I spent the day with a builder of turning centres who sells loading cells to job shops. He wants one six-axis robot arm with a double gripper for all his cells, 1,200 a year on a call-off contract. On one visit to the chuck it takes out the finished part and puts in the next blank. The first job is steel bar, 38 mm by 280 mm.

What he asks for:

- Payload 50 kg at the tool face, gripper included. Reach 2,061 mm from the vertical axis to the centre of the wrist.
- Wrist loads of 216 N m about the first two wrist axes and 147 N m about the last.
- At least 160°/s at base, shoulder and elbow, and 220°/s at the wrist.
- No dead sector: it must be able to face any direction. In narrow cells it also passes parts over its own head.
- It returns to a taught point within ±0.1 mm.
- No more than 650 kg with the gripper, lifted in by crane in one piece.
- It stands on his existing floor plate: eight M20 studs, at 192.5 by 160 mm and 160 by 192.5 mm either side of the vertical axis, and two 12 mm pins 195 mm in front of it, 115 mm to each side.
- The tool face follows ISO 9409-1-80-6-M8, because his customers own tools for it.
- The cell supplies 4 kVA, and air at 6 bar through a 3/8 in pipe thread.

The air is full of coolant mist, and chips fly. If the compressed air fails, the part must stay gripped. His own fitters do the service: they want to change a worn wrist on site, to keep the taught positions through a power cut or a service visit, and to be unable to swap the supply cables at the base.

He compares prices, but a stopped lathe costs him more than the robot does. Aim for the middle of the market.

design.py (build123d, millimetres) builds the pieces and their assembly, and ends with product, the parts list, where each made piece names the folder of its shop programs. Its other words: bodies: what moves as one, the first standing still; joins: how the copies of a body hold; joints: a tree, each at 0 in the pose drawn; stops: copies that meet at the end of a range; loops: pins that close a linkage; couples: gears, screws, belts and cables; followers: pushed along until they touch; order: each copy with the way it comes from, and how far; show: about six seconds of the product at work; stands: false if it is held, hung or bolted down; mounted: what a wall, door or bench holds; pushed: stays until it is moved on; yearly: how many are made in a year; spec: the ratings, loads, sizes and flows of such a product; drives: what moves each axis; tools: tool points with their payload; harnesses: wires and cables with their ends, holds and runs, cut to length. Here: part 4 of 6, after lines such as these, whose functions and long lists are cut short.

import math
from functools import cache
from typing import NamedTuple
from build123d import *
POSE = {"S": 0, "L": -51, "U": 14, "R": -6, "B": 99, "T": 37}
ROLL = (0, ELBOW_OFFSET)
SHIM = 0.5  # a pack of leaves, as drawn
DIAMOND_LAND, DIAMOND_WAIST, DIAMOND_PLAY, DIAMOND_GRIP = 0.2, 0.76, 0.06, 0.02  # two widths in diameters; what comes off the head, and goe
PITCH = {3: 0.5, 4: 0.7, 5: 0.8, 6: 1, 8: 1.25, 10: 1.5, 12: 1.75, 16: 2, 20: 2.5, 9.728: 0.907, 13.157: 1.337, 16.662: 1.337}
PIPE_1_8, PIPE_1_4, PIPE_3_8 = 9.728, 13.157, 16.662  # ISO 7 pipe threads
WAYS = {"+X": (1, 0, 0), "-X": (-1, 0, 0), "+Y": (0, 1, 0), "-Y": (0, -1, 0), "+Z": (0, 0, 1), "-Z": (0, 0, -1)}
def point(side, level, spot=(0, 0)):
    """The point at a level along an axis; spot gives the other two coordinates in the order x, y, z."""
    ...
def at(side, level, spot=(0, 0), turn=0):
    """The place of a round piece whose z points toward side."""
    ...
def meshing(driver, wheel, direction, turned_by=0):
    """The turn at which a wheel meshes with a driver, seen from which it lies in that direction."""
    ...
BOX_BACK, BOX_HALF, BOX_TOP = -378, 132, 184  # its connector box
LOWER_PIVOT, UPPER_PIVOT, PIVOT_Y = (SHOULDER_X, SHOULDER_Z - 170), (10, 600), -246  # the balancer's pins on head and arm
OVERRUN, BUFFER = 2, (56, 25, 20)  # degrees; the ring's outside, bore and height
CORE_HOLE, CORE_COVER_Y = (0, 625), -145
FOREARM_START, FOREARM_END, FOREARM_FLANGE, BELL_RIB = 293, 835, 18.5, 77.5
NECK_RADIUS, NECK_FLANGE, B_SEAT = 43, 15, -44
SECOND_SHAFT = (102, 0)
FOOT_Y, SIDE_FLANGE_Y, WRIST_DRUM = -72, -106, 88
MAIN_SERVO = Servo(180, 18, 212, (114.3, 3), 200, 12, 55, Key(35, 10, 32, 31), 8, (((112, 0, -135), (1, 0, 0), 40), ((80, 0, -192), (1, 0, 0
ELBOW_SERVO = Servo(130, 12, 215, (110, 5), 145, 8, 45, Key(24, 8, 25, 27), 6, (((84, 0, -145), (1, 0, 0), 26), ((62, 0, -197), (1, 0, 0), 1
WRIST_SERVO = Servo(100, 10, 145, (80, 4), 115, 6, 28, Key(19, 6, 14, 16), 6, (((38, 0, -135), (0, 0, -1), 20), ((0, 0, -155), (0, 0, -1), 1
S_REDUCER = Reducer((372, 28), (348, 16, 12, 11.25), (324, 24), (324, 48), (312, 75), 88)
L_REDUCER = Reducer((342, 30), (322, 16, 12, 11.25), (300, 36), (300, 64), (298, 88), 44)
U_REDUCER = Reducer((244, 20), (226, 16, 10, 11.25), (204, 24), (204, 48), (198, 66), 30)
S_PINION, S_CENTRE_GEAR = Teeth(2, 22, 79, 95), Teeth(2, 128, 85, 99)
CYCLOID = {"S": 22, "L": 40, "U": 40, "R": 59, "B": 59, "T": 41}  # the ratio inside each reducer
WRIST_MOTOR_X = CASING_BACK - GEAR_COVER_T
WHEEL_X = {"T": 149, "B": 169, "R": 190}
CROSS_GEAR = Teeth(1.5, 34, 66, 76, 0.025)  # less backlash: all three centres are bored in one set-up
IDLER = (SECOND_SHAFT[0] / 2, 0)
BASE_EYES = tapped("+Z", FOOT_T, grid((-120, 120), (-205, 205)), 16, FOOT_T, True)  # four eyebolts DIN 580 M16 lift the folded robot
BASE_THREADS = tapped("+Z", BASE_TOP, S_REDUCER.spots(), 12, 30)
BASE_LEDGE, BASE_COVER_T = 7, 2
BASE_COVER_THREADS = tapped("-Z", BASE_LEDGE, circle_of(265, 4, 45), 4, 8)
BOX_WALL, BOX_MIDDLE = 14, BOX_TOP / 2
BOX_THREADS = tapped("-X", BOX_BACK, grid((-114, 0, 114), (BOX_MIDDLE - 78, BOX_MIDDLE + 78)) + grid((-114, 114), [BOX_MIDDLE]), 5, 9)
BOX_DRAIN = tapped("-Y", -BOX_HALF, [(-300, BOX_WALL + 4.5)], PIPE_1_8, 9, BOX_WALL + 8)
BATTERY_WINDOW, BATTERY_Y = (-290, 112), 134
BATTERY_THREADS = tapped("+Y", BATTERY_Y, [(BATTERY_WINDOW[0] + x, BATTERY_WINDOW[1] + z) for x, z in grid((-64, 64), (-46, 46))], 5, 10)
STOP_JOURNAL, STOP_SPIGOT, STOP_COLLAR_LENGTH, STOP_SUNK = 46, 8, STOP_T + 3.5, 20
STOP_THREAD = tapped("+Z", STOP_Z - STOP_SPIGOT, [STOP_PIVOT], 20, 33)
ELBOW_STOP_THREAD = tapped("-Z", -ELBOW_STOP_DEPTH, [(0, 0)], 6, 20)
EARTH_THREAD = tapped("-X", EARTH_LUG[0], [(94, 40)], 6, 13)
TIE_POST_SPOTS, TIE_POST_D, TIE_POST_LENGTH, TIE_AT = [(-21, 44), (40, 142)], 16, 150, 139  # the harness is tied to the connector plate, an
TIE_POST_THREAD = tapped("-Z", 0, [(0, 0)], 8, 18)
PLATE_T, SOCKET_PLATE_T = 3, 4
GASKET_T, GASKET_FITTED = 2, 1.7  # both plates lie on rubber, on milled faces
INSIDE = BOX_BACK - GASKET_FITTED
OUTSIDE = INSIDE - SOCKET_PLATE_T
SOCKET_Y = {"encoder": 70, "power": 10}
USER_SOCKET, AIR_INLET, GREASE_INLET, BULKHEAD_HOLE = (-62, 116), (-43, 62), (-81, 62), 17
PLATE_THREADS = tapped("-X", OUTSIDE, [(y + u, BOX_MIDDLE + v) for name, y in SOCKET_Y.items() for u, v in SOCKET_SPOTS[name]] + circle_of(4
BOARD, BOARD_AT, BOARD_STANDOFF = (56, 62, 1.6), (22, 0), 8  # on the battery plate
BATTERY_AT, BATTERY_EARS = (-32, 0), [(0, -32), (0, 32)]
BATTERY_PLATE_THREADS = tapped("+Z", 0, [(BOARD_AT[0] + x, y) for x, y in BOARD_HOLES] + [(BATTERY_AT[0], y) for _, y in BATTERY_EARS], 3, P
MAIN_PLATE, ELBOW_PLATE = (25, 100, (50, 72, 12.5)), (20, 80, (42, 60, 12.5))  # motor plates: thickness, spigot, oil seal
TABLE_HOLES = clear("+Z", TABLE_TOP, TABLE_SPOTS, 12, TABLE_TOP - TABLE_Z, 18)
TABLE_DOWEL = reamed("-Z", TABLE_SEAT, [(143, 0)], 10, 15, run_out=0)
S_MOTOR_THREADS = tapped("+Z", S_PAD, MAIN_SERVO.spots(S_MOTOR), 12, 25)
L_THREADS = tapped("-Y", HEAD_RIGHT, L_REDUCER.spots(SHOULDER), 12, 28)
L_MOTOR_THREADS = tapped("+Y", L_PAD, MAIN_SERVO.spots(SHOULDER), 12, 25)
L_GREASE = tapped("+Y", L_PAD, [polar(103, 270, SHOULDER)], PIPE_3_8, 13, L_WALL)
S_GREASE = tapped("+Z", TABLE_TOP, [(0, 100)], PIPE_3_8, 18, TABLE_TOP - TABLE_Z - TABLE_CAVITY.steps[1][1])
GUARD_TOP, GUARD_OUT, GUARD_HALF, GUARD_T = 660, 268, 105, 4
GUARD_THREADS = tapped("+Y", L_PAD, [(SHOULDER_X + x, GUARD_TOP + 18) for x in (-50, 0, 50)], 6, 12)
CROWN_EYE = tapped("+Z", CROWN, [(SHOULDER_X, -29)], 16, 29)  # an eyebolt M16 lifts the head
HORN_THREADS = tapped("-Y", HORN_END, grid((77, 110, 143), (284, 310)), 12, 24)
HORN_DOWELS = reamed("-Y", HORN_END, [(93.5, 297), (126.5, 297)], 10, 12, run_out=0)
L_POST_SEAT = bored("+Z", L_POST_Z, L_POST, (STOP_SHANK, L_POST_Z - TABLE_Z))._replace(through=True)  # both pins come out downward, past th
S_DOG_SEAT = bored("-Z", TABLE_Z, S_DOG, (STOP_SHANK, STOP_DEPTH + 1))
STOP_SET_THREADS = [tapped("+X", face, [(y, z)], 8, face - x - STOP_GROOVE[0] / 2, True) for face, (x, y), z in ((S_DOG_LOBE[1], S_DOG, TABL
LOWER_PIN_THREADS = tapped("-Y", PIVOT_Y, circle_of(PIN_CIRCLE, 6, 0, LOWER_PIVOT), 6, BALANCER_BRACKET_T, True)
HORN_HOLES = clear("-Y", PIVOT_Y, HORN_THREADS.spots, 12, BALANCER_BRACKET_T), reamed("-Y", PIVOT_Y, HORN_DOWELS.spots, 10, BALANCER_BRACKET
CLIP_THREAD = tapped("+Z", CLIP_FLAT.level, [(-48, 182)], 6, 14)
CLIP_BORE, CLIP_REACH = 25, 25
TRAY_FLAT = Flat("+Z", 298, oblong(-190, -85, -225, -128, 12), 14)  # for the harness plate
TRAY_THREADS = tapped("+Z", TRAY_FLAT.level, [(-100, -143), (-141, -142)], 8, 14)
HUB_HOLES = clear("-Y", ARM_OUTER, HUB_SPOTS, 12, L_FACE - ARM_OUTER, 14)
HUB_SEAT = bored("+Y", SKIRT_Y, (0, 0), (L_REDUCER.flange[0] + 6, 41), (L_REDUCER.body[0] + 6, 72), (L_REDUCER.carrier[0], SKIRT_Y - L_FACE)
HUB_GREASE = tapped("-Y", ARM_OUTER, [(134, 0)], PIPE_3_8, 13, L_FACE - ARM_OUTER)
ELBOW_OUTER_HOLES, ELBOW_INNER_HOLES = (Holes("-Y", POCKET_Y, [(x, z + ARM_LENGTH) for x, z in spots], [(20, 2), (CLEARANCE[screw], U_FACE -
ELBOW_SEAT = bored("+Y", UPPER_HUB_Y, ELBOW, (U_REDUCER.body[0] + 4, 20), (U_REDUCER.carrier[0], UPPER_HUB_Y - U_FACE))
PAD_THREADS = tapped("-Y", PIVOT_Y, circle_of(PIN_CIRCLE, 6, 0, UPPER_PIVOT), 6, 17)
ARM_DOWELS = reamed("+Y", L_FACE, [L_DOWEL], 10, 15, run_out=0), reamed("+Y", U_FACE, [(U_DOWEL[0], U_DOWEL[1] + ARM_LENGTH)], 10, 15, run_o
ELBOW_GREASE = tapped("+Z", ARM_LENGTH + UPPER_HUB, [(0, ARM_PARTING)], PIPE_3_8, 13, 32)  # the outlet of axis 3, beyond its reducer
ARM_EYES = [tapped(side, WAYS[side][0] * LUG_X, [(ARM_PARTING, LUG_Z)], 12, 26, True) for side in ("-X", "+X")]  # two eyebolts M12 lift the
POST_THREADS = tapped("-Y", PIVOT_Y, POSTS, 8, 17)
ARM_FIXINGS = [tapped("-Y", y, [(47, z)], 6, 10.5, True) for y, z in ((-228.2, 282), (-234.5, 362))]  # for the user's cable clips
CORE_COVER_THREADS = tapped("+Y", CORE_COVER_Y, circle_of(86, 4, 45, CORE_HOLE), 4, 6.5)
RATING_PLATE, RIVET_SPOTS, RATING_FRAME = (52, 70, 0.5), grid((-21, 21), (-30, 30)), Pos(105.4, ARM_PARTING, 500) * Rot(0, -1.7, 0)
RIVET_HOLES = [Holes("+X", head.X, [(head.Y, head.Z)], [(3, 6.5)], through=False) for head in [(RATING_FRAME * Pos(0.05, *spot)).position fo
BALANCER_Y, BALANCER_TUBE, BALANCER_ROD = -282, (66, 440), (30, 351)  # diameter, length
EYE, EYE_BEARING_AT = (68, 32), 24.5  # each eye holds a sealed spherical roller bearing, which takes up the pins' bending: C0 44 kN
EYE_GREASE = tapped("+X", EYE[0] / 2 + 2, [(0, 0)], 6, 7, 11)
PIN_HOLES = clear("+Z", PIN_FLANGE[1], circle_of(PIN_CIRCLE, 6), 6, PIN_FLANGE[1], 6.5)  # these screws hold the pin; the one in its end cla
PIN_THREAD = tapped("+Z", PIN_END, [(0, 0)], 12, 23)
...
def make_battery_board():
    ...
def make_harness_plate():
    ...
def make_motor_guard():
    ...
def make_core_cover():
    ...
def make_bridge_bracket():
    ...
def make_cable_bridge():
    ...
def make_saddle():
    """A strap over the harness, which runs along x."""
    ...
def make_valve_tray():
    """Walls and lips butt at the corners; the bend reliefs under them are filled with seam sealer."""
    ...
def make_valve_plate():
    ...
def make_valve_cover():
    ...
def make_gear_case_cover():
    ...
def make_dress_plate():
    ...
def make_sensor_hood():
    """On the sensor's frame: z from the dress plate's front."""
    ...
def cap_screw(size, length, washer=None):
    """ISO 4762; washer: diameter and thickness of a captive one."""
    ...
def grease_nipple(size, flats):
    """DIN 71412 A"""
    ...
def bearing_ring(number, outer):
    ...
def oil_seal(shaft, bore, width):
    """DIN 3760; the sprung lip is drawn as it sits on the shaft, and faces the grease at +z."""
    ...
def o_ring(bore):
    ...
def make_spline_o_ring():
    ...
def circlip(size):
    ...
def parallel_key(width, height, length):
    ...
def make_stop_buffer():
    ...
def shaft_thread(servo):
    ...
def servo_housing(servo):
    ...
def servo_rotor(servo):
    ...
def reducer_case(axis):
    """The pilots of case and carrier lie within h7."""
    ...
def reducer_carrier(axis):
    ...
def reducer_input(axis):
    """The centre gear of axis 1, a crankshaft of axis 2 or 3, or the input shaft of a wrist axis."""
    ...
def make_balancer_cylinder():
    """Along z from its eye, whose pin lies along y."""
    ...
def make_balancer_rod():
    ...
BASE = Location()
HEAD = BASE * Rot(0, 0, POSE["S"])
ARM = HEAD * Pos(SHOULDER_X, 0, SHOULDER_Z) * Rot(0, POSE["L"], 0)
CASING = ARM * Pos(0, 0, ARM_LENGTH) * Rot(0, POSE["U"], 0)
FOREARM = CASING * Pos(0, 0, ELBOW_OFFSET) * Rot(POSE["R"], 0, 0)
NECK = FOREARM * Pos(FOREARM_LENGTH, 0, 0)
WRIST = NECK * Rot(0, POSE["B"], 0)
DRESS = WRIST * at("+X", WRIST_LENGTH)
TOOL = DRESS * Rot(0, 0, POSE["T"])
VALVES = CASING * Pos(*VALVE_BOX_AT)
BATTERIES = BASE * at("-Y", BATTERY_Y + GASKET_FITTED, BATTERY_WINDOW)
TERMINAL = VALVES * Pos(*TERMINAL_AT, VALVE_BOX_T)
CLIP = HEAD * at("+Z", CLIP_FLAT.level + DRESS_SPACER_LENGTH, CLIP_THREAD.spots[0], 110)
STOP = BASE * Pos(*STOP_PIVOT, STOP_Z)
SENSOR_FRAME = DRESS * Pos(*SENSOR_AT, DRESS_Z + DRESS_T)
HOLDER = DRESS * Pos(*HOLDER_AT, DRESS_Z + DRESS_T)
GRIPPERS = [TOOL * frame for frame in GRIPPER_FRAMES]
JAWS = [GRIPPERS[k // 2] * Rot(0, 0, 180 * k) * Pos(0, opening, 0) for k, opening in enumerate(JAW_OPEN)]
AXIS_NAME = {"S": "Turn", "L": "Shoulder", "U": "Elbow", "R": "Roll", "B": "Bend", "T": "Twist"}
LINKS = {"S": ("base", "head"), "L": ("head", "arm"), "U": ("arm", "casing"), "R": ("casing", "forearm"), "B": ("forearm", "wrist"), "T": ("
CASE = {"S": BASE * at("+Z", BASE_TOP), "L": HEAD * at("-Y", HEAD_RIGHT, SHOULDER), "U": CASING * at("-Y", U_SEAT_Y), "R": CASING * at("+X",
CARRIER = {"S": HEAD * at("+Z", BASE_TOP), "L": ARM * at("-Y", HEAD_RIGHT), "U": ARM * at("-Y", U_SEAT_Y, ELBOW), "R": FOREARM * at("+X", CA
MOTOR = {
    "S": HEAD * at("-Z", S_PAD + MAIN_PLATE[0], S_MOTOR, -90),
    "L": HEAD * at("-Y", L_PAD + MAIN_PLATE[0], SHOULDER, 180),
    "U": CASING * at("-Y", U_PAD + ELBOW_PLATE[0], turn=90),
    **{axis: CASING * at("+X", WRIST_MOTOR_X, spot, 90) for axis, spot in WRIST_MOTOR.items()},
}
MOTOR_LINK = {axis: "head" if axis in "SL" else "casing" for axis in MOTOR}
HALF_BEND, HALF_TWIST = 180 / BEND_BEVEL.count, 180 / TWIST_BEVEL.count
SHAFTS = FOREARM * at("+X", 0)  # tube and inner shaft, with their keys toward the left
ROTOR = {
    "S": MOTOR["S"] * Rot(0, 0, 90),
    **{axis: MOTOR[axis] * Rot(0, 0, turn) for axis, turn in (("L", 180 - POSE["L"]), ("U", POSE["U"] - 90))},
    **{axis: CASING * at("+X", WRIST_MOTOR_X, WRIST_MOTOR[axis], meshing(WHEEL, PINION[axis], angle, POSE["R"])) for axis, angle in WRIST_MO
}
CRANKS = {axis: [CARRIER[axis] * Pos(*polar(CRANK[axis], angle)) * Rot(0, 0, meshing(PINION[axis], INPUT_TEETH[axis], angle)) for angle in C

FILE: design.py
INPUT = {"S": CARRIER["S"] * Rot(0, 0, meshing(S_PINION, S_CENTRE_GEAR, 0)), "R": CARRIER["R"], "B": CASE["B"] * Rot(0, 0, 180 + HALF_BEND)}
BEVEL_BACK = NECK * at("-X", 0)
CROSS_TURN = 180 + HALF_TWIST - POSE["B"]  # seen from the wrist body
IDLER_TURN = meshing(CROSS_GEAR, CROSS_GEAR, 0, CROSS_TURN)
SECOND_TURN = meshing(CROSS_GEAR, CROSS_GEAR, 0, IDLER_TURN)
CROSS = {"cross shaft": WRIST * at("+Y", 0, turn=CROSS_TURN), "second shaft": WRIST * at("+Y", 0, SECOND_SHAFT, SECOND_TURN)}
CROSS_LINK = {"cross shaft": "forearm", "second shaft": "wrist"}
IDLER_FRAME = WRIST * at("+Y", 0, IDLER, IDLER_TURN)
INPUT["T"] = CASE["T"] * Rot(0, 0, HALF_TWIST - SECOND_TURN)
SHANKS = {axis: INPUT[axis] * Pos(0, 0, apex) for axis, apex in APEX.items()}
BALANCER_EYES = (HEAD * at("+Y", BALANCER_Y, LOWER_PIVOT)).position, (ARM * at("+Y", BALANCER_Y, UPPER_PIVOT)).position
BALANCER_WAY = (BALANCER_EYES[1] - BALANCER_EYES[0]).normalized()
BALANCER = [Plane(eye, x_dir=HEAD.y_axis.direction.cross(BALANCER_WAY), z_dir=BALANCER_WAY).location for eye in BALANCER_EYES]
PINS = [("head", HEAD * at("-Y", PIVOT_Y, LOWER_PIVOT)), ("arm", ARM * at("-Y", PIVOT_Y, UPPER_PIVOT))]
STOP_PINS = [(body, frame * seat.seats()[0]) for body, frame, seat in (("head", HEAD, S_DOG_SEAT), ("head", HEAD, L_POST_SEAT), ("casing", CASING, U_POST_SEAT))]
TIES = [BASE * at("+X", INSIDE, spot) for spot in TIE_POST_SPOTS]
SADDLES = [
    ("head", HEAD * Pos(*HEAD_SADDLE, TRAY_FLAT.level + HARNESS_PLATE_T)),
    *[("arm", ARM * at("-Y", BRIDGE_Y - BRIDGE_T, (0, z), 90)) for z in BRIDGE_SADDLES],
    ("casing", VALVES * at("-Z", 0, ELBOW_SADDLE, -90)),
]

BLUE, PALE, BLACK = "#1763c4 paint", "#dfe2e2 paint", "black paint"
IRON, DUCTILE, CAST_ALUMINIUM, ALUMINIUM = "cast iron", "ductile iron", "aluminium A356", "aluminium 6061-T6"
STEEL, SHEET, PLATE, GEAR_STEEL, SHAFT_STEEL = "steel C45", "steel DC01", "structural steel S355", "case-hardening steel 16MnCr5", "alloy steel 42CrMo4"
PIECES, COPIES = {}, {}


def made(name, material, finish, *copies, threads=()):
    """Lists a piece with its copies, each (body, place)."""
    PIECES[name] = {"folder": name.lower().replace(" ", "_"), "material": material, "finish": finish, **({"threads": list(threads)} if threads else {})}
    COPIES[name] = list(copies)


def bought(name, what, *copies, **data):
    PIECES[name] = {"bought": what, **data}
    COPIES[name] = list(copies)


def female(*patterns, frame=Location(), pitch=None):
    ends = lambda holes, spot: [list((frame * at(holes.side, holes.level, spot) * Pos(0, 0, -depth)).position) for depth in (0, holes.steps[0][1])]
    return [{"male": False, "d": holes.steps[0][0], "pitch": pitch or PITCH[holes.steps[0][0]], **dict(zip(("from", "to"), ends(holes, spot)))} for holes in patterns if holes.kind == "tapped" for spot in holes.spots]


def thread(male, size, start, end, pitch=None):
    return {"male": male, "d": size, "pitch": pitch or PITCH[size], "from": [0, 0, start], "to": [0, 0, end]}


def up(frame, z):
    return frame * Pos(0, 0, z)


def over(body, frame, holes, grip=0):
    """A copy at each of these holes, standing off by what it clamps."""
    return [(body, up(frame * seat, grip)) for seat in holes.seats()]


def dowel_in(body, frame, holes, depth=8):
    """A round dowel, pressed so deep into the first of these holes."""
    return over(body, frame, holes, -depth)[0]


def diamond_in(body, frame, holes, depth=8, pilot=(0, 0)):
    """A diamond pin in the last of these holes; its lands stand across the line to the first one, or to the pilot."""
    mouth, other = (point(holes.side, holes.level, spot) for spot in (holes.spots[-1], holes.spots[0] if len(holes.spots) > 1 else pilot))
    return body, up(frame * Plane(mouth, other - mouth, WAYS[holes.side]).location, -depth)


SCREWS, KEYS, DIAMONDS = {}, {}, {}


def diamond_pins(name, diameter, length, *copies):
    DIAMONDS[name] = (diameter, length)
    bought(name, f"diamond locating pin {diameter} x {length}, shank p6, head {diameter - DIAMOND_PLAY:g}, hardened and ground", *copies, material="hardened steel", finish="ground steel")


def screws(name, size, length, copies, washer=None, locked=False, from_head=False):
    """Class 12.9. Those that turn come with a locking patch; the others go in with thread locker, and their conical spring washers are left out"""
    shank = length - washer[1] if washer and from_head else length  # from_head: the washer counts in the length
    SCREWS[name] = (size, shank, washer)
    extras = ([f"captive washer {washer[0]}"] if washer else []) + ["locking patch DIN 267-27"] * locked
    if extras:
        bought(name, f"socket cap screw M{size}x{length} with {' and '.join(extras)}", *copies, material="steel", finish="blackened steel", threads=[thread(True, size, 0, -shank)])
    else:
        bought(name, f"ISO4762 M{size}x{length}", *copies, finish="blackened steel")


def keys(name, *fitted):
    """fitted: (body, the shaft's frame, key)"""
    key = fitted[0][2]
    KEYS[name] = (key.width, key.height, key.length)
    bought(name, f"parallel key DIN6885{'-3' * key.low} A {key.width} x {key.height} x {key.length}, steel C45", *[(body, frame * key.plane.location) for body, frame, key in fitted], material=STEEL, finish="bright steel")


def bearings(name, number, *fitted, kind=None):
    """fitted: (the outer ring's body, the inner ring's, place)"""
    what = f"BEARING {number}" if BEARING[number][0] <= 20 and not kind else ((kind or "sealed ball bearing {} C3") + ", {} x {} x {}").format(number, *BEARING[number])
    for k, ring in enumerate(("outer", "inner")):
        bought(f"{name} {ring} ring", what, *[(fit[k], fit[2]) for fit in fitted], material="bearing steel", finish="ground steel")


def seals(name, sizes, *copies):
    bought(name, "rotary shaft seal {} x {} x {}, type A, fkm".format(*sizes), *copies, material="rubber FKM", finish="black rubber")


def shims(name, size, *copies):
    bought(name, f"pack of shim rings DIN 988 {size} x {SHIM_RING[size]}, {SHIM} thick", *copies, material="steel", finish="bright steel")


def circlips(name, size, *copies):
    what = f"bore circlip DIN 472 {size} x {BORE_CIRCLIP[size][1]}" if size in BORE_CIRCLIP else f"shaft circlip DIN 471 {size} x {CIRCLIP[size][1]}"
    bought(name, what, *copies, material="spring steel", finish="blackened spring steel", flexible=True)


# castings; every face that closes a grease room is put together with liquid gasket
made("Base", IRON, BLUE, ("base", BASE), threads=female(BASE_THREADS, BASE_EYES, STOP_THREAD, BOX_THREADS, BATTERY_THREADS, BASE_COVER_THREADS, EARTH_THREAD, BOX_DRAIN))
made("Turning head", DUCTILE, BLUE, ("head", HEAD), threads=female(S_MOTOR_THREADS, L_THREADS, L_MOTOR_THREADS, L_GREASE, S_GREASE, GUARD_THREADS, HORN_THREADS, TRAY_THREADS, CROWN_EYE, CLIP_THREAD, *STOP_SET_THREADS))
made("Lower arm", DUCTILE, BLUE, ("arm", ARM), threads=female(HUB_GREASE, ELBOW_GREASE, PAD_THREADS, POST_THREADS, CORE_COVER_THREADS, *ARM_EYES, *ARM_FIXINGS))
made("Elbow casing", CAST_ALUMINIUM, BLUE, ("casing", CASING), threads=female(U_THREADS, U_MOTOR_THREADS, U_GREASE, R_GREASE_INLET, GEAR_COVER_THREADS, R_THREADS, VALVE_THREADS))
made("Forearm", CAST_ALUMINIUM, BLUE, ("forearm", FOREARM), threads=female(FOREARM_THREADS, BELL_DRAIN))
made("Wrist base", CAST_ALUMINIUM, BLUE, ("forearm", NECK), threads=female(B_THREADS, B_BLIND_THREADS, B_GREASE))
made("Wrist body", CAST_ALUMINIUM, BLUE, ("wrist", WRIST), threads=female(IDLER_THREAD, CASE_THREADS, T_THREADS, *T_GREASE, FOOT_THREADS))
made("Side flange", CAST_ALUMINIUM, BLUE, ("wrist", WRIST), threads=female(DRUM_THREADS))
# milled and turned
made("Main motor plate", IRON, BLUE, ("head", MOTOR["S"]), ("head", MOTOR["L"]))
made("Elbow motor plate", IRON, BLUE, ("casing", MOTOR["U"]))
made("Gear cover", CAST_ALUMINIUM, BLUE, ("casing", CASING))
made("Tail cap", ALUMINIUM, BLUE, ("casing", CASING * at("+X", WRIST_MOTOR_X, ROLL)))
made("Gripper bracket", ALUMINIUM, "anodised aluminium", ("tool", TOOL))
made("Finger", ALUMINIUM, "anodised aluminium", *[(f"jaw {k + 1}", frame) for k, frame in enumerate(JAWS)])
made("Roll flange", STEEL, BLUE, ("forearm", SHAFTS))
made("Tool flange", STEEL, "blackened steel", ("tool", TOOL))
made("Drum cover", ALUMINIUM, BLUE, ("wrist", WRIST * at("-Y", SIDE_FLANGE_Y)))
made("Tool adapter", ALUMINIUM, "anodised aluminium", ("tool", TOOL))
made("Cable tube", "acetal (POM)", "black plastic", ("head", HEAD))
made("Stop collar", SHAFT_STEEL, "blackened steel", ("base", STOP))
made("Stop pin", PLATE, "blackened steel", *STOP_PINS[:2])
made("Elbow stop pin", PLATE, BLUE, STOP_PINS[2], threads=female(ELBOW_STOP_THREAD))
made("Tie post", STEEL, "zinc steel", *[("base", frame) for frame in TIES], threads=female(TIE_POST_THREAD))
made("Balancer pin", SHAFT_STEEL, BLUE, *PINS, threads=female(PIN_THREAD))
made("Bridge post", STEEL, BLUE, *over("arm", ARM, POST_THREADS))
made("Valve spacer", STEEL, BLUE, *over("casing", CASING, VALVE_THREADS))
made("Dress spacer", STEEL, "zinc steel", *over("wrist", CASE["T"], *CASE_TAPPED["T"]), *over("head", HEAD, CLIP_THREAD))
made("Idler pin", STEEL, "bright steel", ("wrist", IDLER_FRAME))
made("Drive tube", SHAFT_STEEL, "bright steel", ("tube", SHAFTS))
made("Seal collar", SHAFT_STEEL, "ground steel", ("forearm", NECK * at("+Y", 0)))
made("Inner shaft", SHAFT_STEEL, "bright steel", ("inner shaft", SHAFTS), threads=female(INNER_SHAFT_THREAD))
made("Shaft coupling", SHAFT_STEEL, "bright steel", ("inner shaft", BEVEL_BACK))
# gears
MOTOR_GEAR = {axis: f"{name} {'input gear' if axis in 'SLU' else 'pinion'}" for axis, name in AXIS_NAME.items()}
WHEEL_BODY = {"R": "R input", "B": "tube", "T": "inner shaft"}
for axis, name in MOTOR_GEAR.items():
    made(name, GEAR_STEEL, "ground steel", (f"{axis} rotor", ROTOR[axis]))
for axis, body in WHEEL_BODY.items():
    made(f"{AXIS_NAME[axis]} gear", GEAR_STEEL, "ground steel", (body, up(SHAFTS, WHEEL_X[axis])))
made("Sleeve bevel gear", GEAR_STEEL, "ground steel", ("tube", BEVEL_BACK))
made("Bend bevel gear", GEAR_STEEL, "ground steel", ("B input", SHANKS["B"]), threads=female(SHANK_THREAD["B"]))
made("Twist bevel gear", GEAR_STEEL, "ground steel", ("inner shaft", BEVEL_BACK))
made("Twist input gear", GEAR_STEEL, "ground steel", ("T input", SHANKS["T"]), threads=female(SHANK_THREAD["T"]))
made("Bevel gear shaft", GEAR_STEEL, "ground steel", *CROSS.items(), threads=female(CROSS_THREAD))
made("Cross gear", GEAR_STEEL, "ground steel", *CROSS.items())
made("Idler gear", GEAR_STEEL, "ground steel", ("idler", IDLER_FRAME))
# sheet metal and the board
made("Stop lever", PLATE, "blackened steel", ("stop lever", STOP))
made("Balancer bracket", PLATE, BLUE, ("head", HEAD), threads=female(LOWER_PIN_THREADS))
made("Connector plate", SHEET, BLUE, ("base", BASE), threads=female(PLATE_THREADS))
made("Battery plate", SHEET, BLUE, ("base", BATTERIES))
made("Battery board", "FR4", "green plastic", ("base", BATTERIES * Pos(*BOARD_AT, BOARD_STANDOFF)))
made("Harness plate", PLATE, BLACK, ("head", HEAD))
made("Motor guard", PLATE, "#c9d2da paint", ("head", HEAD))
made("Base cover", SHEET, "zinc steel", ("base", BASE))
made("Core cover", SHEET, BLUE, ("arm", ARM * at("+Y", CORE_COVER_Y, CORE_HOLE)))
made("Bridge bracket", PLATE, BLUE, ("arm", ARM))
made("Cable bridge", PLATE, BLACK, ("arm", ARM))
made("Saddle", SHEET, "zinc steel", *SADDLES)
made("Valve tray", PLATE, PALE, ("casing", VALVES))
made("Valve cover", "aluminium 5052-H32", PALE, ("casing", VALVES))
made("Gear case cover", "aluminium 5052-H32", BLUE, ("wrist", WRIST))
made("Dress plate", PLATE, BLACK, ("wrist", DRESS))
made("Sensor hood", "aluminium 5052-H32", PALE, ("wrist", SENSOR_FRAME))
made("Valve plate", PLATE, PALE, ("casing", VALVES))
# rubber
made("Connector gasket", "rubber NBR", "black rubber", ("base", BASE * at("-X", BOX_BACK, (0, BOX_MIDDLE))))
made("Battery gasket", "rubber NBR", "black rubber", ("base", BASE * at("+Y", BATTERY_Y, BATTERY_WINDOW)))
made("Tube boot", "rubber NBR", "black rubber", ("head", up(HEAD, CABLE_TUBE_TOP)))

# motors: name, axes, rating, grams of housing and rotor
MOTORS = (("Main", "SL", "3.7 kW, 23.5 N m, 61 N m peak, 24 A, brake 43 N m", 17500, 5500), ("Elbow", "U", "2.0 kW, 12.7 N m, 32 N m peak, 14 A, brake 20 N m", 8400, 2700), ("Wrist", "RBT", "0.9 kW, 5.4 N m, 14 N m peak, 6.9 A, brake 9.8 N m", 4100, 1100))
MOTOR_COPY = {axis: (name, k + 1) for name, axes, *_ in MOTORS for k, axis in enumerate(axes)}
for name, axes, rating, housing, rotor in MOTORS:
    what = f"AC servo motor 200 V {rating}, to 4000 rpm, with shaft seal, 24 V spring brake and absolute encoder"
    bought(f"{name} motor", what, *[(MOTOR_LINK[axis], MOTOR[axis]) for axis in axes], material="aluminium", finish=BLACK, grams=housing)
    bought(f"{name} rotor", what, *[(f"{axis} rotor", ROTOR[axis]) for axis in axes], material="steel", finish="bright steel", grams=rotor, threads=female(shaft_thread(SERVO[axes[0]])))
    keys(f"{name} motor key", *[(f"{axis} rotor", ROTOR[axis], SERVO[axis].key) for axis in axes])
# reducers: rated torque, grams of case, carrier and input
for axis, (torque, case, carrier, shaft) in {"S": (3100, 22000, 33000, 5500), "L": (3900, 20000, 30000, 1200), "U": (1600, 8000, 12000, 350), "R": (490, 3600, 4200, 600), "B": (410, 2000, 2100, 300), "T": (250, 1300, 1400, 100)}.items():
    what, name, reducer = f"cycloidal reducer {CYCLOID[axis]} to 1, {torque} N m, with main bearings", f"{AXIS_NAME[axis]} reducer", REDUCER[axis]
    holds_case, holds_carrier = LINKS[axis][:: -1 if axis == "U" else 1]
    inputs = [(f"{axis} crank {k + 1}", frame) for k, frame in enumerate(CRANKS[axis])] if axis in CRANK else [(f"{axis} input", INPUT[axis])]
    bought(f"{name} case", what, (holds_case, CASE[axis]), material="alloy steel", finish=BLUE, grams=case, threads=female(*CASE_TAPPED.get(axis, [])))
    bought(f"{name} carrier", what, (holds_carrier, CARRIER[axis]), material="alloy steel", finish="grey steel", grams=carrier, threads=female(*CARRIER_HOLES[axis]))
    bought(f"{name} input", what, *inputs, material="alloy steel", finish="bright steel", grams=shaft)
    screws(f"{name} screw", reducer.circle[2], {"S": 55, "L": 55, "U": 40, "R": 35, "B": 25, "T": 20}[axis], over(holds_case, CASE[axis], reducer.holes()), B_WASHER if axis == "B" else None, from_head=True)
for axis in "LU":
    bought(f"{AXIS_NAME[axis]} O-ring", f"ORING {REDUCER[axis].pilot[0] - 2 * O_RING_GROOVE[0]:g}x{O_RING_CORD}", (MOTOR_LINK[axis], up(CASE[axis], O_RING_Z)))
bought("Tube O-ring", f"ORING {CABLE_TUBE.grooves[0][0]:g}x{O_RING_CORD}", *[("head", up(HEAD, z)) for z in CABLE_TUBE_RINGS])
bought("Spline O-ring", "ORING {}x{}".format(*SPLINE_RING), ("tube", up(SHAFTS, SPLINE_RING_AT)))
# Its eyes are 770 apart with the arm upright, 492 at the limit and 488 on the buffer; it closes at 475. It is fitted empty and then charged, and vented before it comes off
GAS_SPRING = "gas spring with eyes bored 52 and charging valve 30/66, stroke 300, length 775, 9500 N"
bought("Balancer cylinder", GAS_SPRING, ("balancer", BALANCER[0]), material="steel", finish=BLUE, grams=4800, threads=female(EYE_GREASE))
bought("Balancer rod", GAS_SPRING, ("balancer rod", BALANCER[1]), material="steel", finish="chrome", grams=2200, threads=female(EYE_GREASE))
EYES = COPIES["Balancer cylinder"] + COPIES["Balancer rod"]
bearings("Eye bearing", 22205, *[(eye, body, up(frame, EYE_BEARING_AT)) for (eye, _), (body, frame) in zip(EYES, PINS)], kind="sealed spherical roller bearing {} 2RS with grease groove")
circlips("Eye circlip", 52, *[(body, frame * at("-Y", -BEARING[22205][2] / 2)) for body, frame in EYES])
bought("Eye nipple", "grease nipple M6, DIN 71412 A, straight", *[copy for body, frame in EYES for copy in over(body, frame, EYE_GREASE)], material="zinc steel", finish="zinc steel", grams=3.1, threads=[thread(True, 6, -5.5, 0)])
bought("Stop buffer", "polyurethane buffer ring {} x {} x {}, 90 Shore A".format(*BUFFER), *STOP_PINS, material="TPU", finish="#1763c4 plastic")

bearings("Tail bearing", 6906, ("casing", "inner shaft", up(SHAFTS, TAIL_BEARING_X)))
bearings("Tube bearing", 6906, ("forearm", "tube", up(SHAFTS, TUBE_BEARING_X)))
bearings("Bell bearing", 6006, ("forearm", "tube", up(SHAFTS, BELL_BEARING_X)))
bearings("Sleeve bearing", 6008, *[("forearm", "tube", up(BEVEL_BACK, PINION_SHOULDER + z)) for z in (0, 15)])
bearings("Nose bearing", 6903, ("tube", "inner shaft", up(BEVEL_BACK, NOSE_BEARING_BACK - 7)))
bearings("Bevel bearing", 6804, ("tube", "inner shaft", up(BEVEL_BACK, BEVEL_BEARING_BACK - 7)), kind="ball bearing {} C4")  # both rings turn under the load, so both are tight
bearings("Cross bearing", 7004, *[(CROSS_LINK[body], body, up(frame, CROSS_SHOULDER + z)) for body, frame in CROSS.items() for z in (0, 12)], kind="angular contact ball bearing {} B, ground for pairing")

bearings("Swing bearing", 6912, ("wrist", "forearm", WRIST * at("+Y", SWING_BEARING_Y)))
bearings("Idler bearing", 6002, ("idler", "wrist", up(IDLER_FRAME, CROSS_GEAR.end - 9)))
TUBE_SEAL, SLEEVE_SEAL, SHAFT_SEAL = (30, 42, 7), (40, 72, 7), (17, 28, 7)
seals("Main oil seal", MAIN_PLATE[2], *[("head", up(MOTOR[axis], MAIN_SERVO.pilot[1] + 3)) for axis in "SL"])
seals("Elbow oil seal", ELBOW_PLATE[2], ("casing", up(MOTOR["U"], ELBOW_SERVO.pilot[1] + 3)))
seals("Tube seal", TUBE_SEAL, ("forearm", FOREARM * at("-X", TUBE_SEAL_END)))
seals("Sleeve seal", SLEEVE_SEAL, ("forearm", NECK * at("+X", -SLEEVE_SEAL_AT - SLEEVE_SEAL[2])))
seals("Shaft seal", SHAFT_SEAL, ("tube", NECK * at("+X", -SHAFT_SEAL_BACK)))
seals("Swing seal", SWING_SEAL, ("wrist", WRIST * at("+Y", SWING_SEAL_Y)))
circlips("Nose circlip", 17, ("inner shaft", up(BEVEL_BACK, NOSE_BEARING_BACK)))
circlips("Bevel circlip", 20, ("inner shaft", up(BEVEL_BACK, BEVEL_BEARING_BACK + SHIM)))
circlips("Bend gear circlip", 28, *[("tube", up(SHAFTS, z)) for z in (HUB_BACK["B"] - 1.5, HUB_FRONT["B"])])
circlips("Tube circlip", 30, *[("tube", up(SHAFTS, face + min(way, 0) * CIRCLIP[30][1])) for face, way in TUBE_RINGS])
circlips("Bell circlip", 55, ("forearm", up(SHAFTS, BELL_GROOVE[1])))
circlips("Roll gear circlip", 45, ("R input", up(SHAFTS, HUB_BACK["R"] - 1.75)))
circlips("Sleeve circlip", 40, ("tube", up(BEVEL_BACK, NECK_GROOVE[1] + SHIM)))
circlips("Neck circlip", 68, ("forearm", up(BEVEL_BACK, NECK_GROOVE[1])))
circlips("Cross bearing circlip", 42, *[(CROSS_LINK[body], up(frame, CROSS_GROOVE[1])) for body, frame in CROSS.items()])
keys("Gear key", ("inner shaft", SHAFTS, WHEEL_KEY["T"]), ("T input", SHANKS["T"], SHANK_KEY["T"]))
keys("Roll gear key", ("R input", SHAFTS, WHEEL_KEY["R"]))
keys("Bend gear key", ("tube", SHAFTS, WHEEL_KEY["B"]))
keys("Bend bevel key", ("B input", SHANKS["B"], SHANK_KEY["B"]))
keys("Cross key", *[(body, frame, CROSS_KEY) for body, frame in CROSS.items()])
shims("Bend shim", 17, ("B input", up(SHANKS["B"], BEND_BEVEL_BACK)))
shims("Twist shim", 14, ("T input", up(SHANKS["T"], SMALL_BEVEL_BACK)))
shims("Sleeve shim", 40, *[("tube", up(BEVEL_BACK, z)) for z in (PINION_SHOULDER - SHIM, NECK_GROOVE[1])])
shims("Bevel shim", 20, *[(body, up(frame, CROSS_SHOULDER - SHIM)) for body, frame in CROSS.items()], *[("inner shaft", up(BEVEL_BACK, z)) for z in (SMALL_BEVEL_BACK, BEVEL_BEARING_BACK)])
bought("Cross shim", f"pack of housing shims for a 42 bore, {SHIM} thick", *[(CROSS_LINK[body], up(frame, CROSS_BEARING_END)) for body, frame in CROSS.items()], material="steel", finish="bright steel")
# No pin is pressed into a reducer, whose bearings would bear the force
diamond_pins("Table dowel", 10, 25, diamond_in("head", HEAD, TABLE_DOWEL, 14))
diamond_pins("Hub dowel", 10, 25, *[diamond_in("arm", ARM, holes, 14, seat.spots[0]) for holes, seat in zip(ARM_DOWELS, (HUB_SEAT, ELBOW_SEAT))])
bought("Horn dowel", "ISO2338 10x25", dowel_in("head", HEAD, HORN_DOWELS, 12))
diamond_pins("Horn diamond pin", 10, 24, diamond_in("head", HEAD, HORN_DOWELS, 12))
DOWEL_PAIRS = (("casing", CASING, CASING_DOWELS), ("tool", TOOL, ADAPTER_DOWELS))
CLOCKED = (("forearm", SHAFTS, ROLL_CARRIER_DOWEL, 8.5), ("forearm", SHAFTS, ROLL_DOWEL), ("forearm", FOREARM, BELL_DOWEL), ("wrist", WRIST, SIDE_CARRIER_DOWEL, 8.5))
bought("Dowel", "ISO2338 6x16", *[dowel_in(*seat) for seat in (("wrist", WRIST, FOOT_DOWEL), *DOWEL_PAIRS)])
diamond_pins("Diamond pin", 6, 16, *[diamond_in(*seat) for seat in CLOCKED + DOWEL_PAIRS])
diamond_pins("Tool dowel", 8, 12, *[diamond_in("tool", TOOL, mouth, 6) for mouth in (TOOL_DOWEL._replace(side="-Z", level=-TOOL_FLANGE_T), TOOL_DOWEL)])  # into the reducer, and into the union
bought("Coupling pin", "ISO2338 {}x{}".format(*COUPLING_PIN), ("inner shaft", BEVEL_BACK * at("+X", -COUPLING_PIN[1] / 2, (0, COUPLING_PIN_AT))))
diamond_pins("Adapter dowel", 6, 16, diamond_in("tool", TOOL, ADAPTER_CLOCK))
bought("Gripper dowel", "ISO2338 6x16", *[dowel_in("tool", frame, GRIPPER_DOWELS) for frame in GRIPPERS])
diamond_pins("Gripper diamond pin", 6, 16, *[diamond_in("tool", frame, GRIPPER_DOWELS) for frame in GRIPPERS])
bought("Finger dowel", "ISO2338 6x16", *[dowel_in(*finger, FINGER_DOWELS) for finger in COPIES["Finger"]])
diamond_pins("Finger diamond pin", 6, 16, *[diamond_in(*finger, FINGER_DOWELS) for finger in COPIES["Finger"]])
DRUM = COPIES["Drum cover"][0][1]
bought("Large grease plug", "taper screw plug DIN906 R3/8, steel", *over("head", HEAD, L_GREASE), *over("head", HEAD, S_GREASE, -7), *over("arm", ARM, HUB_GREASE, -2), *over("casing", CASING, R_GREASE), *over("arm", ARM, ELBOW_GREASE, -1), material="mild steel S235", finish="blackened steel", threads=[thread(True, PIPE_3_8, 2, -8)])
SMALL_PLUGS = (("casing", CASING, U_GREASE), ("casing", CASING, R_GREASE_INLET), ("wrist", WRIST, CASE_GREASE), ("forearm", NECK, B_GREASE), *[("wrist", WRIST, holes) for holes in T_GREASE], ("forearm", FOREARM, BELL_DRAIN))
bought("Small grease plug", "taper screw plug DIN906 R1/8, steel", *[copy for port in SMALL_PLUGS for copy in over(*port)], material="mild steel S235", finish="zinc steel", threads=[thread(True, PIPE_1_8, 2, -6)])
bought("Drum nipple", "grease nipple R1/8, DIN 71412 A, straight", *over("wrist", DRUM, DRUM_GREASE), material="zinc steel", finish="zinc steel", grams=6, threads=[thread(True, PIPE_1_8, -5.5, 0)])

bought("Grease union", "straight grease union R1/8, 8 mm tube", *over("base", CASE["S"], *CASE_TAPPED["S"]), material="brass", finish="nickel", threads=[thread(True, PIPE_1_8, 2, -6)])
bought("Grease inlet", "bulkhead fitting Rc1/4 to 8 mm tube", ("base", at("-X", OUTSIDE, GREASE_INLET)), material="brass", finish="nickel", threads=[thread(True, PIPE_3_8, 0, -11), thread(False, PIPE_1_4, 18, 6)])
bought("Inlet plug", "taper screw plug DIN906 R1/4, steel", ("base", at("-X", OUTSIDE - 16, GREASE_INLET)), material="mild steel S235", finish="zinc steel", threads=[thread(True, PIPE_1_4, 2, -8)])

SOCKETS = {name: ("base", at("-X", OUTSIDE, (y, BOX_MIDDLE))) for name, y in SOCKET_Y.items()}
bought("Cable socket", "heavy-duty bulkhead socket 24B with six modules, 12 crimp contacts of 40 A, 24 of 16 A and earth, 400 V", SOCKETS["power"], material="aluminium", finish="grey paint", grams=480)
bought("Encoder socket", "heavy-duty bulkhead socket 16B, 40 gilt crimp contacts of 10 A and earth", SOCKETS["encoder"], material="aluminium", finish="grey paint", grams=380)
bought("User socket", "round flange socket, 24 poles, with cap", ("base", at("-X", OUTSIDE, USER_SOCKET)), material="aluminium", finish="nickel", grams=70)
bought("Air inlet", "bulkhead air fitting Rc3/8 to 10 mm hose", ("base", at("-X", OUTSIDE, AIR_INLET)), material="brass", finish="nickel", threads=[thread(True, PIPE_3_8, 0, -11), thread(False, PIPE_3_8, 18, 6)])
bought("Pipe nut", "lock nut G3/8", *[("base", at("+X", INSIDE, spot)) for spot in (AIR_INLET, GREASE_INLET)], material="brass", finish="nickel", threads=[thread(False, PIPE_3_8, 0, 5)])
BOARD_PLACES = [("base", BATTERIES * Pos(*spot)) for spot in BATTERY_PLATE_THREADS.spots]
bought("Board standoff", "hexagon standoff M3 x 8, male and female", *BOARD_PLACES[:4], material="brass", finish="nickel", threads=[thread(True, 3, 0, -PLATE_T), thread(False, 3, BOARD_STANDOFF, 2)])
bought("Battery pack", "primary encoder backup battery 3.6 V, two AA cells in a case, with lead and plug", ("base", BATTERIES * Pos(*BATTERY_AT)), material="ABS", finish="black plastic", grams=48)
bought("Valve terminal", "valve terminal, four 5/2 double-solenoid valves 24 V 1 W", ("casing", TERMINAL), material="aluminium", finish="grey paint", grams=420)
bought("Conduit gland", "conduit gland Pg21 for 28 mm conduit", ("casing", VALVES * at("+X", VALVE_BOX[0] / 2, GLAND)), material="PA6", finish="grey plastic", threads=[thread(True, PG21, 0, -9, 1.588)])
bought("Gland nut", "lock nut Pg21", ("casing", VALVES * at("-X", VALVE_BOX[0] / 2 - VALVE_BOX_T, GLAND)), material="PA6", finish="grey plastic", threads=[thread(False, PG21, 0, 5, 1.588)])
bought("Cable clip", f"P-clip {CLIP_BORE} mm, rubber-lined", ("head", CLIP), material="steel", finish="zinc steel")
bought("Boot clip", f"worm-drive hose clip DIN 3017, 80 to 100 x {BOOT_BAND}", ("head", HEAD * at("+Z", CABLE_TUBE_TOP - BOOT_BAND - 0.5, turn=70)), material="stainless steel", finish="bright steel")
bought("Drain plug", "breather and drain plug R1/8 with sintered filter", *over("base", BASE, BOX_DRAIN), material="brass", finish="brass", threads=[thread(True, PIPE_1_8, 0, -7)])
bought("Tie mount", "cable tie mount for M6", *over("tool", TOOL, VEE_TIE_THREADS[0]), material="aluminium", finish="aluminium")
bought("Rating plate", "blank rating plate {} x {} x {}".format(*RATING_PLATE), ("arm", ARM * RATING_FRAME), material="aluminium", finish="anodised aluminium")
bought("Plate rivet", "round-head grooved pin ISO 8746 3 x 6", *[copy for holes in RIVET_HOLES for copy in over("arm", ARM, holes)], material="steel", finish="zinc steel")
bought("Grommet", "rubber grommet 23 in 28", ("casing", VALVES * at("-X", -VALVE_BOX[0] / 2, GLAND)), material="rubber", finish="black rubber")
bought("Exhaust silencer", "exhaust silencer G3/8", *over("casing", VALVES, VENT), material="PA6", finish="black plastic", threads=[thread(True, PIPE_3_8, 0, -8)])
bought("Exhaust union", "push-in fitting G3/8 female to 10 mm hose", ("casing", VALVES * at("-Y", VALVE_BOX[1] / 2, *VENT.spots)), material="brass", finish="nickel", threads=[thread(False, PIPE_3_8, 0, 8)])
bought("Saddle insert", f"slit rubber clamp insert {INSERT} square, bore {BUNDLE}", *SADDLES, material="rubber NBR", finish="black rubber")
UNION = "rotary union for ISO 9409-1-80, four air ways and a slip ring of eight poles"
bought("Union rotor", UNION, ("tool", TOOL), material="aluminium", finish=BLACK, grams=1900, threads=female(UNION_THREADS) + female(UNION_SOCKETS, frame=PORT_BLOCK, pitch=1))
bought("Union stator", UNION, ("wrist", DRESS), material="aluminium", finish=BLACK, grams=1500, threads=female(STATOR_THREADS) + female(STATOR_SOCKET, pitch=1))
bought("Conduit holder", "conduit clamp for 28 mm conduit, with steel sleeves in its foot", ("wrist", HOLDER), material="PA6", finish="black plastic")
bought("Distance sensor", "laser distance sensor 24 V 1 W", ("wrist", SENSOR_FRAME), material="zinc", finish="#8a3040 plastic", grams=180, threads=female(*SENSOR_THREADS))
bought("Sensor plug", "angled M12 plug, 4 poles", *over("tool", TOOL * PORT_BLOCK, UNION_SOCKETS), *over("wrist", DRESS, STATOR_SOCKET), material="PA6", finish="#e8b23a plastic", grams=18, threads=[thread(True, 12, 0, -6, 1)])  # its coupling nut turns alone
GRIPPER = "parallel gripper with pneumatic cylinder, 30 mm a jaw, 2700 N at 6 bar, with grip-keeping spring and jaw switch"
bought("Gripper body", GRIPPER, *[("tool", frame) for frame in GRIPPERS], material="aluminium", finish="#c8cbc2 paint", grams=3400)
bought("Gripper jaw", GRIPPER, *COPIES["Finger"], material="aluminium", finish="#5d6674 paint", grams=1000, threads=female(JAW_THREADS))
bought("Workpiece", "round steel bar {} x {}".format(*BAR), ("tool", GRIPPERS[1] * at("+X", 0, (0, BAR_Z))), material=STEEL, finish="bright steel", prop=True)

WASHER = (16, 2)  # hardened, under the M8 heads that bear on cast aluminium
screws("Stop screw", 20, 40, [("base", up(STOP, STOP_COLLAR_LENGTH - STOP_SUNK))], locked=True)
screws("Elbow stop screw", 6, 25, over("casing", CASING, U_POST_HOLE))
bought("Stop set screw", "ISO4026 M{}x{}".format(*SET_SCREW), *[copy for holes in STOP_SET_THREADS for copy in over("head", HEAD, holes, SET_SCREW[1] - holes.steps[0][1])], finish="blackened steel")
screws("Tie post screw", 8, 20, [copy for frame in TIES for copy in over("base", frame, TIE_POST_THREAD, SOCKET_PLATE_T)])
screws("Horn screw", 12, 40, over("head", HEAD, HORN_HOLES[0]))
screws("Pin flange screw", 6, 20, [copy for body, frame in PINS for copy in over(body, frame, PIN_HOLES)])
screws("Earth screw", 6, 12, over("base", BASE, EARTH_THREAD, 1), (12, 1))  # its toothed washer presses the ring terminal on bare iron
screws("Clip screw", 6, 40, [("head", up(CLIP, 2))])
screws("Table screw", 12, 55, over("head", HEAD, TABLE_HOLES))
screws("Main motor screw", 12, 65, [copy for holes in (S_MOTOR_THREADS, L_MOTOR_THREADS) for copy in over("head", HEAD, holes, MAIN_PLATE[0] + MAIN_SERVO.flange)])
screws("Hub screw", 12, 50, over("arm", ARM, HUB_HOLES))
screws("Elbow outer screw", 12, 60, over("arm", ARM, ELBOW_OUTER_HOLES))
screws("Elbow inner screw", 10, 60, over("arm", ARM, ELBOW_INNER_HOLES))
screws("Elbow motor screw", 8, 55, over("casing", CASING, U_MOTOR_THREADS, ELBOW_PLATE[0] + ELBOW_SERVO.flange))
screws("Gear cover screw", 6, 20, over("casing", CASING, GEAR_COVER_HOLES))
screws("Wrist motor screw", 6, 20, over("casing", CASING, WRIST_MOTOR_THREADS, WRIST_SERVO.flange))
screws("Roll flange screw", 8, 25, over("forearm", SHAFTS, ROLL_HOLES))
screws("Forearm screw", 8, 30, over("forearm", SHAFTS, ROLL_THREADS, FOREARM_FLANGE), WASHER)
screws("Neck screw", 8, 30, over("forearm", FOREARM, FOREARM_THREADS, NECK_FLANGE), WASHER)
screws("Side flange screw", 8, 25, over("wrist", WRIST, SIDE_HOLES), WASHER)
screws("Foot screw", 8, 40, over("wrist", WRIST, SIDE_FOOT_HOLES), WASHER)
screws("Drum screw", 4, 12, over("wrist", DRUM, DRUM_HOLES))
screws("Gear case screw", 5, 16, over("wrist", WRIST, CASE_THREADS, CASE_COVER_T))
screws("Tool flange screw", 6, 16, over("tool", TOOL, TOOL_FLANGE_HOLES))

for axis, length in {"S": 50, "L": 60, "U": 55, "R": 50, "B": 30, "T": 16}.items():
    screws(f"{AXIS_NAME[axis]} centre screw", SERVO[axis].end_screw, length, [(f"{axis} rotor", up(ROTOR[axis], PINION[axis].end - PINION_SUNK[axis]))], locked=True)
screws("Tail screw", 5, 12, [("inner shaft", SHAFTS * at("-Z", TAIL_BEARING_X))], (35, 2.5), True)
screws("Tail cap screw", 4, 16, over("casing", CASING, TAIL_CAP_THREADS, TAIL_CAP_T))
screws("Cross screw", 6, 16, [(body, up(frame, CROSS_GEAR.end)) for body, frame in CROSS.items()], (28, 2.5), True)
screws("Bend bevel screw", 6, 20, [("B input", up(INPUT["B"], INPUT_SCREW_SEAT["B"]))], locked=True)
screws("Twist input screw", 4, 12, [("T input", up(INPUT["T"], INPUT_SCREW_SEAT["T"]))], locked=True)
screws("Idler screw", 6, 25, [("wrist", up(IDLER_FRAME, CROSS_GEAR.end))], (19, 1.6), True)
screws("Pin screw", 12, 20, [(body, up(frame, EYE_BEARING_AT + BEARING[22205][2])) for body, frame in PINS], (32, 3), True)
screws("Plate screw", 5, 12, over("base", BASE, BOX_THREADS, GASKET_FITTED + SOCKET_PLATE_T) + over("base", BASE, BATTERY_THREADS, GASKET_FITTED + PLATE_T))
screws("Socket screw", 4, 8, over("base", BASE, PLATE_THREADS, 4))
screws("Board screw", 3, 6, [(body, up(place, BOARD_STANDOFF + BOARD[2] if k < 4 else 3)) for k, (body, place) in enumerate(BOARD_PLACES)])
screws("Guard screw", 6, 12, over("head", HEAD, GUARD_THREADS, GUARD_T))
screws("Harness plate screw", 8, 16, over("head", HEAD, TRAY_THREADS, HARNESS_PLATE_T))
screws("Base cover screw", 4, 8, over("base", BASE, BASE_COVER_THREADS, BASE_COVER_T))
screws("Core cover screw", 4, 8, over("arm", ARM, CORE_COVER_THREADS, PLATE_T))
screws("Post screw", 8, 90, over("arm", ARM, POST_THREADS, POST_LENGTH + BRACKET_T))
screws("Bridge screw", 5, 8, over("arm", ARM, BRACKET_THREADS, BRIDGE_T))
bought("Bridge nut", "CLINCH M5", *over("arm", ARM, BRIDGE_NUTS), finish="zinc steel")
screws("Saddle screw", 5, 8, [copy for body, frame in SADDLES[:3] for copy in over(body, frame, SADDLE_HOLES)])
screws("Valve tray screw", 8, 40, over("casing", VALVES, VALVE_TRAY_HOLES))
bought("Lip nut", "CLINCH M4", *[copy for holes in VALVE_LIP_NUTS for copy in over("casing", VALVES, holes)], finish="zinc steel")
screws("Valve cover screw", 4, 8, [copy for holes in VALVE_COVER_HOLES for copy in over("casing", VALVES, holes)])
screws("Terminal screw", 5, 20, [("casing", TERMINAL * Pos(*spot, 8)) for spot in TERMINAL_SPOTS])
screws("Elbow saddle screw", 5, 12, over(*SADDLES[3], SADDLE_HOLES))
bought("Tray nut", "ISO7040 M5", *[(body, up(place, -grip - VALVE_BOX_T) * Rot(180, 0, 0)) for name, grip in (("Terminal screw", 8), ("Elbow saddle screw", SADDLE_T)) for body, place in COPIES[name]], finish="zinc steel")
screws("Union screw", 8, 30, over("tool", TOOL, UNION_HOLES))
screws("Dress screw", 6, 40, over("wrist", CASE["T"], *CASE_TAPPED["T"], DRESS_SPACER_LENGTH + DRESS_T))
bought("Stator screw", "shoulder screw {} x {}, M{}, ISO 7379, 12.9".format(*STATOR_SCREW), *over("wrist", DRESS, STATOR_THREADS), material="alloy steel 12.9", finish="blackened steel", threads=[thread(True, STATOR_SCREW[2], 0, -STATOR_SCREW[3])])
screws("Holder screw", 5, 12, over("wrist", DRESS, HOLDER_THREADS, HOLDER_FOOT))
screws("Sensor screw", 4, 12, over("wrist", SENSOR_FRAME, SENSOR_THREADS[0], DRESS_T))
screws("Hood screw", 4, 8, over("wrist", SENSOR_FRAME, HOOD_HOLES))
screws("Adapter screw", 8, 40, over("tool", TOOL, ADAPTER_HOLES))
screws("Bracket screw", 12, 60, over("tool", TOOL, VEE_HOLES))
screws("Tie mount screw", 6, 10, over("tool", TOOL, VEE_TIE_THREADS[0], TIE_MOUNT_T))
screws("Gripper screw", 8, 40, [copy for frame in GRIPPERS for copy in over("tool", frame, GRIPPER_HOLES)])
screws("Finger screw", 10, 40, [copy for body, frame in COPIES["Finger"] for copy in over(body, frame, FINGER_HOLES)])


def placed(name, piece):
    return [place * piece for _, place in COPIES[name]]


if __name__ == "__main__":
    assembly = Compound(
        children=[
            *placed("Base", make_base()),  # Base
            *placed("Turning head", make_turning_head()),  # Turning head
            *placed("Lower arm", make_lower_arm()),  # Lower arm
            *placed("Elbow casing", make_elbow_casing()),  # Elbow casing
            *placed("Forearm", make_forearm()),  # Forearm
            *placed("Wrist base", make_wrist_base()),  # Wrist base
            *placed("Wrist body", make_wrist_body()),  # Wrist body
            *placed("Side flange", make_side_flange()),  # Side flange
            *placed("Main motor plate", make_main_motor_plate()),  # Main motor plate
            *placed("Elbow motor plate", make_elbow_motor_plate()),  # Elbow motor plate
            *placed("Gear cover", make_gear_cover()),  # Gear cover
            *placed("Tail cap", make_tail_cap()),  # Tail cap
            *placed("Gripper bracket", make_gripper_bracket()),  # Gripper bracket
            *placed("Finger", make_finger()),  # Finger
            *placed("Roll flange", make_roll_flange()),  # Roll flange
            *placed("Tool flange", make_tool_flange()),  # Tool flange
            *placed("Drum cover", make_drum_cover()),  # Drum cover
            *placed("Tool adapter", make_tool_adapter()),  # Tool adapter
            *placed("Cable tube", make_cable_tube()),  # Cable tube
            *placed("Stop collar", make_stop_collar()),  # Stop collar
            *placed("Stop pin", make_stop_pin()),  # Stop pin
            *placed("Elbow stop pin", make_elbow_stop_pin()),  # Elbow stop pin
            *placed("Tie post", make_tie_post()),  # Tie post
            *placed("Balancer pin", make_balancer_pin()),  # Balancer pin
            *placed("Bridge post", make_bridge_post()),  # Bridge post
            *placed("Valve spacer", make_valve_spacer()),  # Valve spacer
            *placed("Dress spacer", make_dress_spacer()),  # Dress spacer
            *placed("Idler pin", make_idler_pin()),  # Idler pin
            *placed("Drive tube", make_drive_tube()),  # Drive tube
            *placed("Seal collar", make_seal_collar()),  # Seal collar
            *placed("Inner shaft", make_inner_shaft()),  # Inner shaft
            *placed("Shaft coupling", make_shaft_coupling()),  # Shaft coupling
            *placed("Turn input gear", make_turn_input_gear()),  # Turn input gear
            *placed("Shoulder input gear", make_shoulder_input_gear()),  # Shoulder input gear
            *placed("Elbow input gear", make_elbow_input_gear()),  # Elbow input gear
            *placed("Roll pinion", make_roll_pinion()),  # Roll pinion
            *placed("Bend pinion", make_bend_pinion()),  # Bend pinion
            *placed("Twist pinion", make_twist_pinion()),  # Twist pinion
            *placed("Roll gear", make_roll_gear()),  # Roll gear
            *placed("Bend gear", make_bend_gear()),  # Bend gear
            *placed("Twist gear", make_twist_gear()),  # Twist gear
            *placed("Sleeve bevel gear", make_sleeve_bevel_gear()),  # Sleeve bevel gear
            *placed("Bend bevel gear", make_bend_bevel_gear()),  # Bend bevel gear
            *placed("Twist bevel gear", make_twist_bevel_gear()),  # Twist bevel gear
            *placed("Twist input gear", make_twist_input_gear()),  # Twist input gear
            *placed("Bevel gear shaft", make_bevel_gear_shaft()),  # Bevel gear shaft
            *placed("Cross gear", make_cross_gear()),  # Cross gear
            *placed("Idler gear", make_idler_gear()),  # Idler gear
            *placed("Stop lever", make_stop_lever()),  # Stop lever
            *placed("Balancer bracket", make_balancer_bracket()),  # Balancer bracket
            *placed("Connector plate", make_connector_plate()),  # Connector plate
            *placed("Battery plate", make_battery_plate()),  # Battery plate
            *placed("Battery board", make_battery_board()),  # Battery board
            *placed("Harness plate", make_harness_plate()),  # Harness plate
            *placed("Motor guard", make_motor_guard()),  # Motor guard
            *placed("Base cover", make_base_cover()),  # Base cover
            *placed("Core cover", make_core_cover()),  # Core cover
            *placed("Bridge bracket", make_bridge_bracket()),  # Bridge bracket
            *placed("Cable bridge", make_cable_bridge()),  # Cable bridge
            *placed("Saddle", make_saddle()),  # Saddle
            *placed("Valve tray", make_valve_tray()),  # Valve tray
            *placed("Valve cover", make_valve_cover()),  # Valve cover
            *placed("Gear case cover", make_gear_case_cover()),  # Gear case cover

            *placed("Dress plate", make_dress_plate()),  # Dress plate
            *placed("Sensor hood", make_sensor_hood()),  # Sensor hood
            *placed("Valve plate", make_valve_plate()),  # Valve plate
            *placed("Connector gasket", make_connector_gasket()),  # Connector gasket
            *placed("Battery gasket", make_battery_gasket()),  # Battery gasket
            *placed("Tube boot", make_tube_boot()),  # Tube boot
            *placed("Main motor", servo_housing(MAIN_SERVO)),  # Main motor
            *placed("Main rotor", servo_rotor(MAIN_SERVO)),  # Main rotor
            *placed("Main motor key", parallel_key(*KEYS["Main motor key"])),  # Main motor key
            *placed("Elbow motor", servo_housing(ELBOW_SERVO)),  # Elbow motor
            *placed("Elbow rotor", servo_rotor(ELBOW_SERVO)),  # Elbow rotor
            *placed("Elbow motor key", parallel_key(*KEYS["Elbow motor key"])),  # Elbow motor key
            *placed("Wrist motor", servo_housing(WRIST_SERVO)),  # Wrist motor
            *placed("Wrist rotor", servo_rotor(WRIST_SERVO)),  # Wrist rotor
            *placed("Wrist motor key", parallel_key(*KEYS["Wrist motor key"])),  # Wrist motor key
            *placed("Turn reducer case", reducer_case("S")),  # Turn reducer case
            *placed("Turn reducer carrier", reducer_carrier("S")),  # Turn reducer carrier
            *placed("Turn reducer input", reducer_input("S")),  # Turn reducer input
            *placed("Turn reducer screw", cap_screw(*SCREWS["Turn reducer screw"])),  # Turn reducer screw
            *placed("Shoulder reducer case", reducer_case("L")),  # Shoulder reducer case
            *placed("Shoulder reducer carrier", reducer_carrier("L")),  # Shoulder reducer carrier
            *placed("Shoulder reducer input", reducer_input("L")),  # Shoulder reducer input
            *placed("Shoulder reducer screw", cap_screw(*SCREWS["Shoulder reducer screw"])),  # Shoulder reducer screw
            *placed("Elbow reducer case", reducer_case("U")),  # Elbow reducer case
            *placed("Elbow reducer carrier", reducer_carrier("U")),  # Elbow reducer carrier
            *placed("Elbow reducer input", reducer_input("U")),  # Elbow reducer input
            *placed("Elbow reducer screw", cap_screw(*SCREWS["Elbow reducer screw"])),  # Elbow reducer screw
            *placed("Roll reducer case", reducer_case("R")),  # Roll reducer case
            *placed("Roll reducer carrier", reducer_carrier("R")),  # Roll reducer carrier
            *placed("Roll reducer input", reducer_input("R")),  # Roll reducer input
            *placed("Roll reducer screw", cap_screw(*SCREWS["Roll reducer screw"])),  # Roll reducer screw
            *placed("Bend reducer case", reducer_case("B")),  # Bend reducer case
            *placed("Bend reducer carrier", reducer_carrier("B")),  # Bend reducer carrier
            *placed("Bend reducer input", reducer_input("B")),  # Bend reducer input
            *placed("Bend reducer screw", cap_screw(*SCREWS["Bend reducer screw"])),  # Bend reducer screw
            *placed("Twist reducer case", reducer_case("T")),  # Twist reducer case
            *placed("Twist reducer carrier", reducer_carrier("T")),  # Twist reducer carrier
            *placed("Twist reducer input", reducer_input("T")),  # Twist reducer input
            *placed("Twist reducer screw", cap_screw(*SCREWS["Twist reducer screw"])),  # Twist reducer screw
            *placed("Shoulder O-ring", o_ring(L_REDUCER.pilot[0])),  # Shoulder O-ring
            *placed("Elbow O-ring", o_ring(U_REDUCER.pilot[0])),  # Elbow O-ring
            *placed("Tube O-ring", o_ring(S_REDUCER.bore)),  # Tube O-ring
            *placed("Spline O-ring", make_spline_o_ring()),  # Spline O-ring
            *placed("Balancer cylinder", make_balancer_cylinder()),  # Balancer cylinder
            *placed("Balancer rod", make_balancer_rod()),  # Balancer rod
            *placed("Eye bearing outer ring", bearing_ring(22205, True)),  # Eye bearing outer ring
            *placed("Eye bearing inner ring", bearing_ring(22205, False)),  # Eye bearing inner ring
            *placed("Eye circlip", circlip(52)),  # Eye circlip
            *placed("Eye nipple", grease_nipple(6, 7)),  # Eye nipple
            *placed("Stop buffer", make_stop_buffer()),  # Stop buffer
            *placed("Tail bearing outer ring", bearing_ring(6906, outer=True)),  # Tail bearing outer ring
            *placed("Tail bearing inner ring", bearing_ring(6906, outer=False)),  # Tail bearing inner ring
            *placed("Tube bearing outer ring", bearing_ring(6906, outer=True)),  # Tube bearing outer ring
            *placed("Tube bearing inner ring", bearing_ring(6906, outer=False)),  # Tube bearing inner ring
            *placed("Bell bearing outer ring", bearing_ring(6006, True)),  # Bell bearing outer ring
            *placed("Bell bearing inner ring", bearing_ring(6006, False)),  # Bell bearing inner ring
            *placed("Sleeve bearing outer ring", bearing_ring(6008, outer=True)),  # Sleeve bearing outer ring
            *placed("Sleeve bearing inner ring", bearing_ring(6008, outer=False)),  # Sleeve bearing inner ring
            *placed("Nose bearing outer ring", bearing_ring(6903, outer=True)),  # Nose bearing outer ring
            *placed("Nose bearing inner ring", bearing_ring(6903, outer=False)),  # Nose bearing inner ring
            *placed("Bevel bearing outer ring", bearing_ring(6804, outer=True)),  # Bevel bearing outer ring
            *placed("Bevel bearing inner ring", bearing_ring(6804, outer=False)),  # Bevel bearing inner ring
            *placed("Cross bearing outer ring", bearing_ring(7004, outer=True)),  # Cross bearing outer ring
            *placed("Cross bearing inner ring", bearing_ring(7004, outer=False)),  # Cross bearing inner ring
            *placed("Swing bearing outer ring", bearing_ring(6912, outer=True)),  # Swing bearing outer ring
            *placed("Swing bearing inner ring", bearing_ring(6912, outer=False)),  # Swing bearing inner ring
            *placed("Idler bearing outer ring", bearing_ring(6002, outer=True)),  # Idler bearing outer ring
            *placed("Idler bearing inner ring", bearing_ring(6002, outer=False)),  # Idler bearing inner ring
            *placed("Main oil seal", oil_seal(*MAIN_PLATE[2])),  # Main oil seal
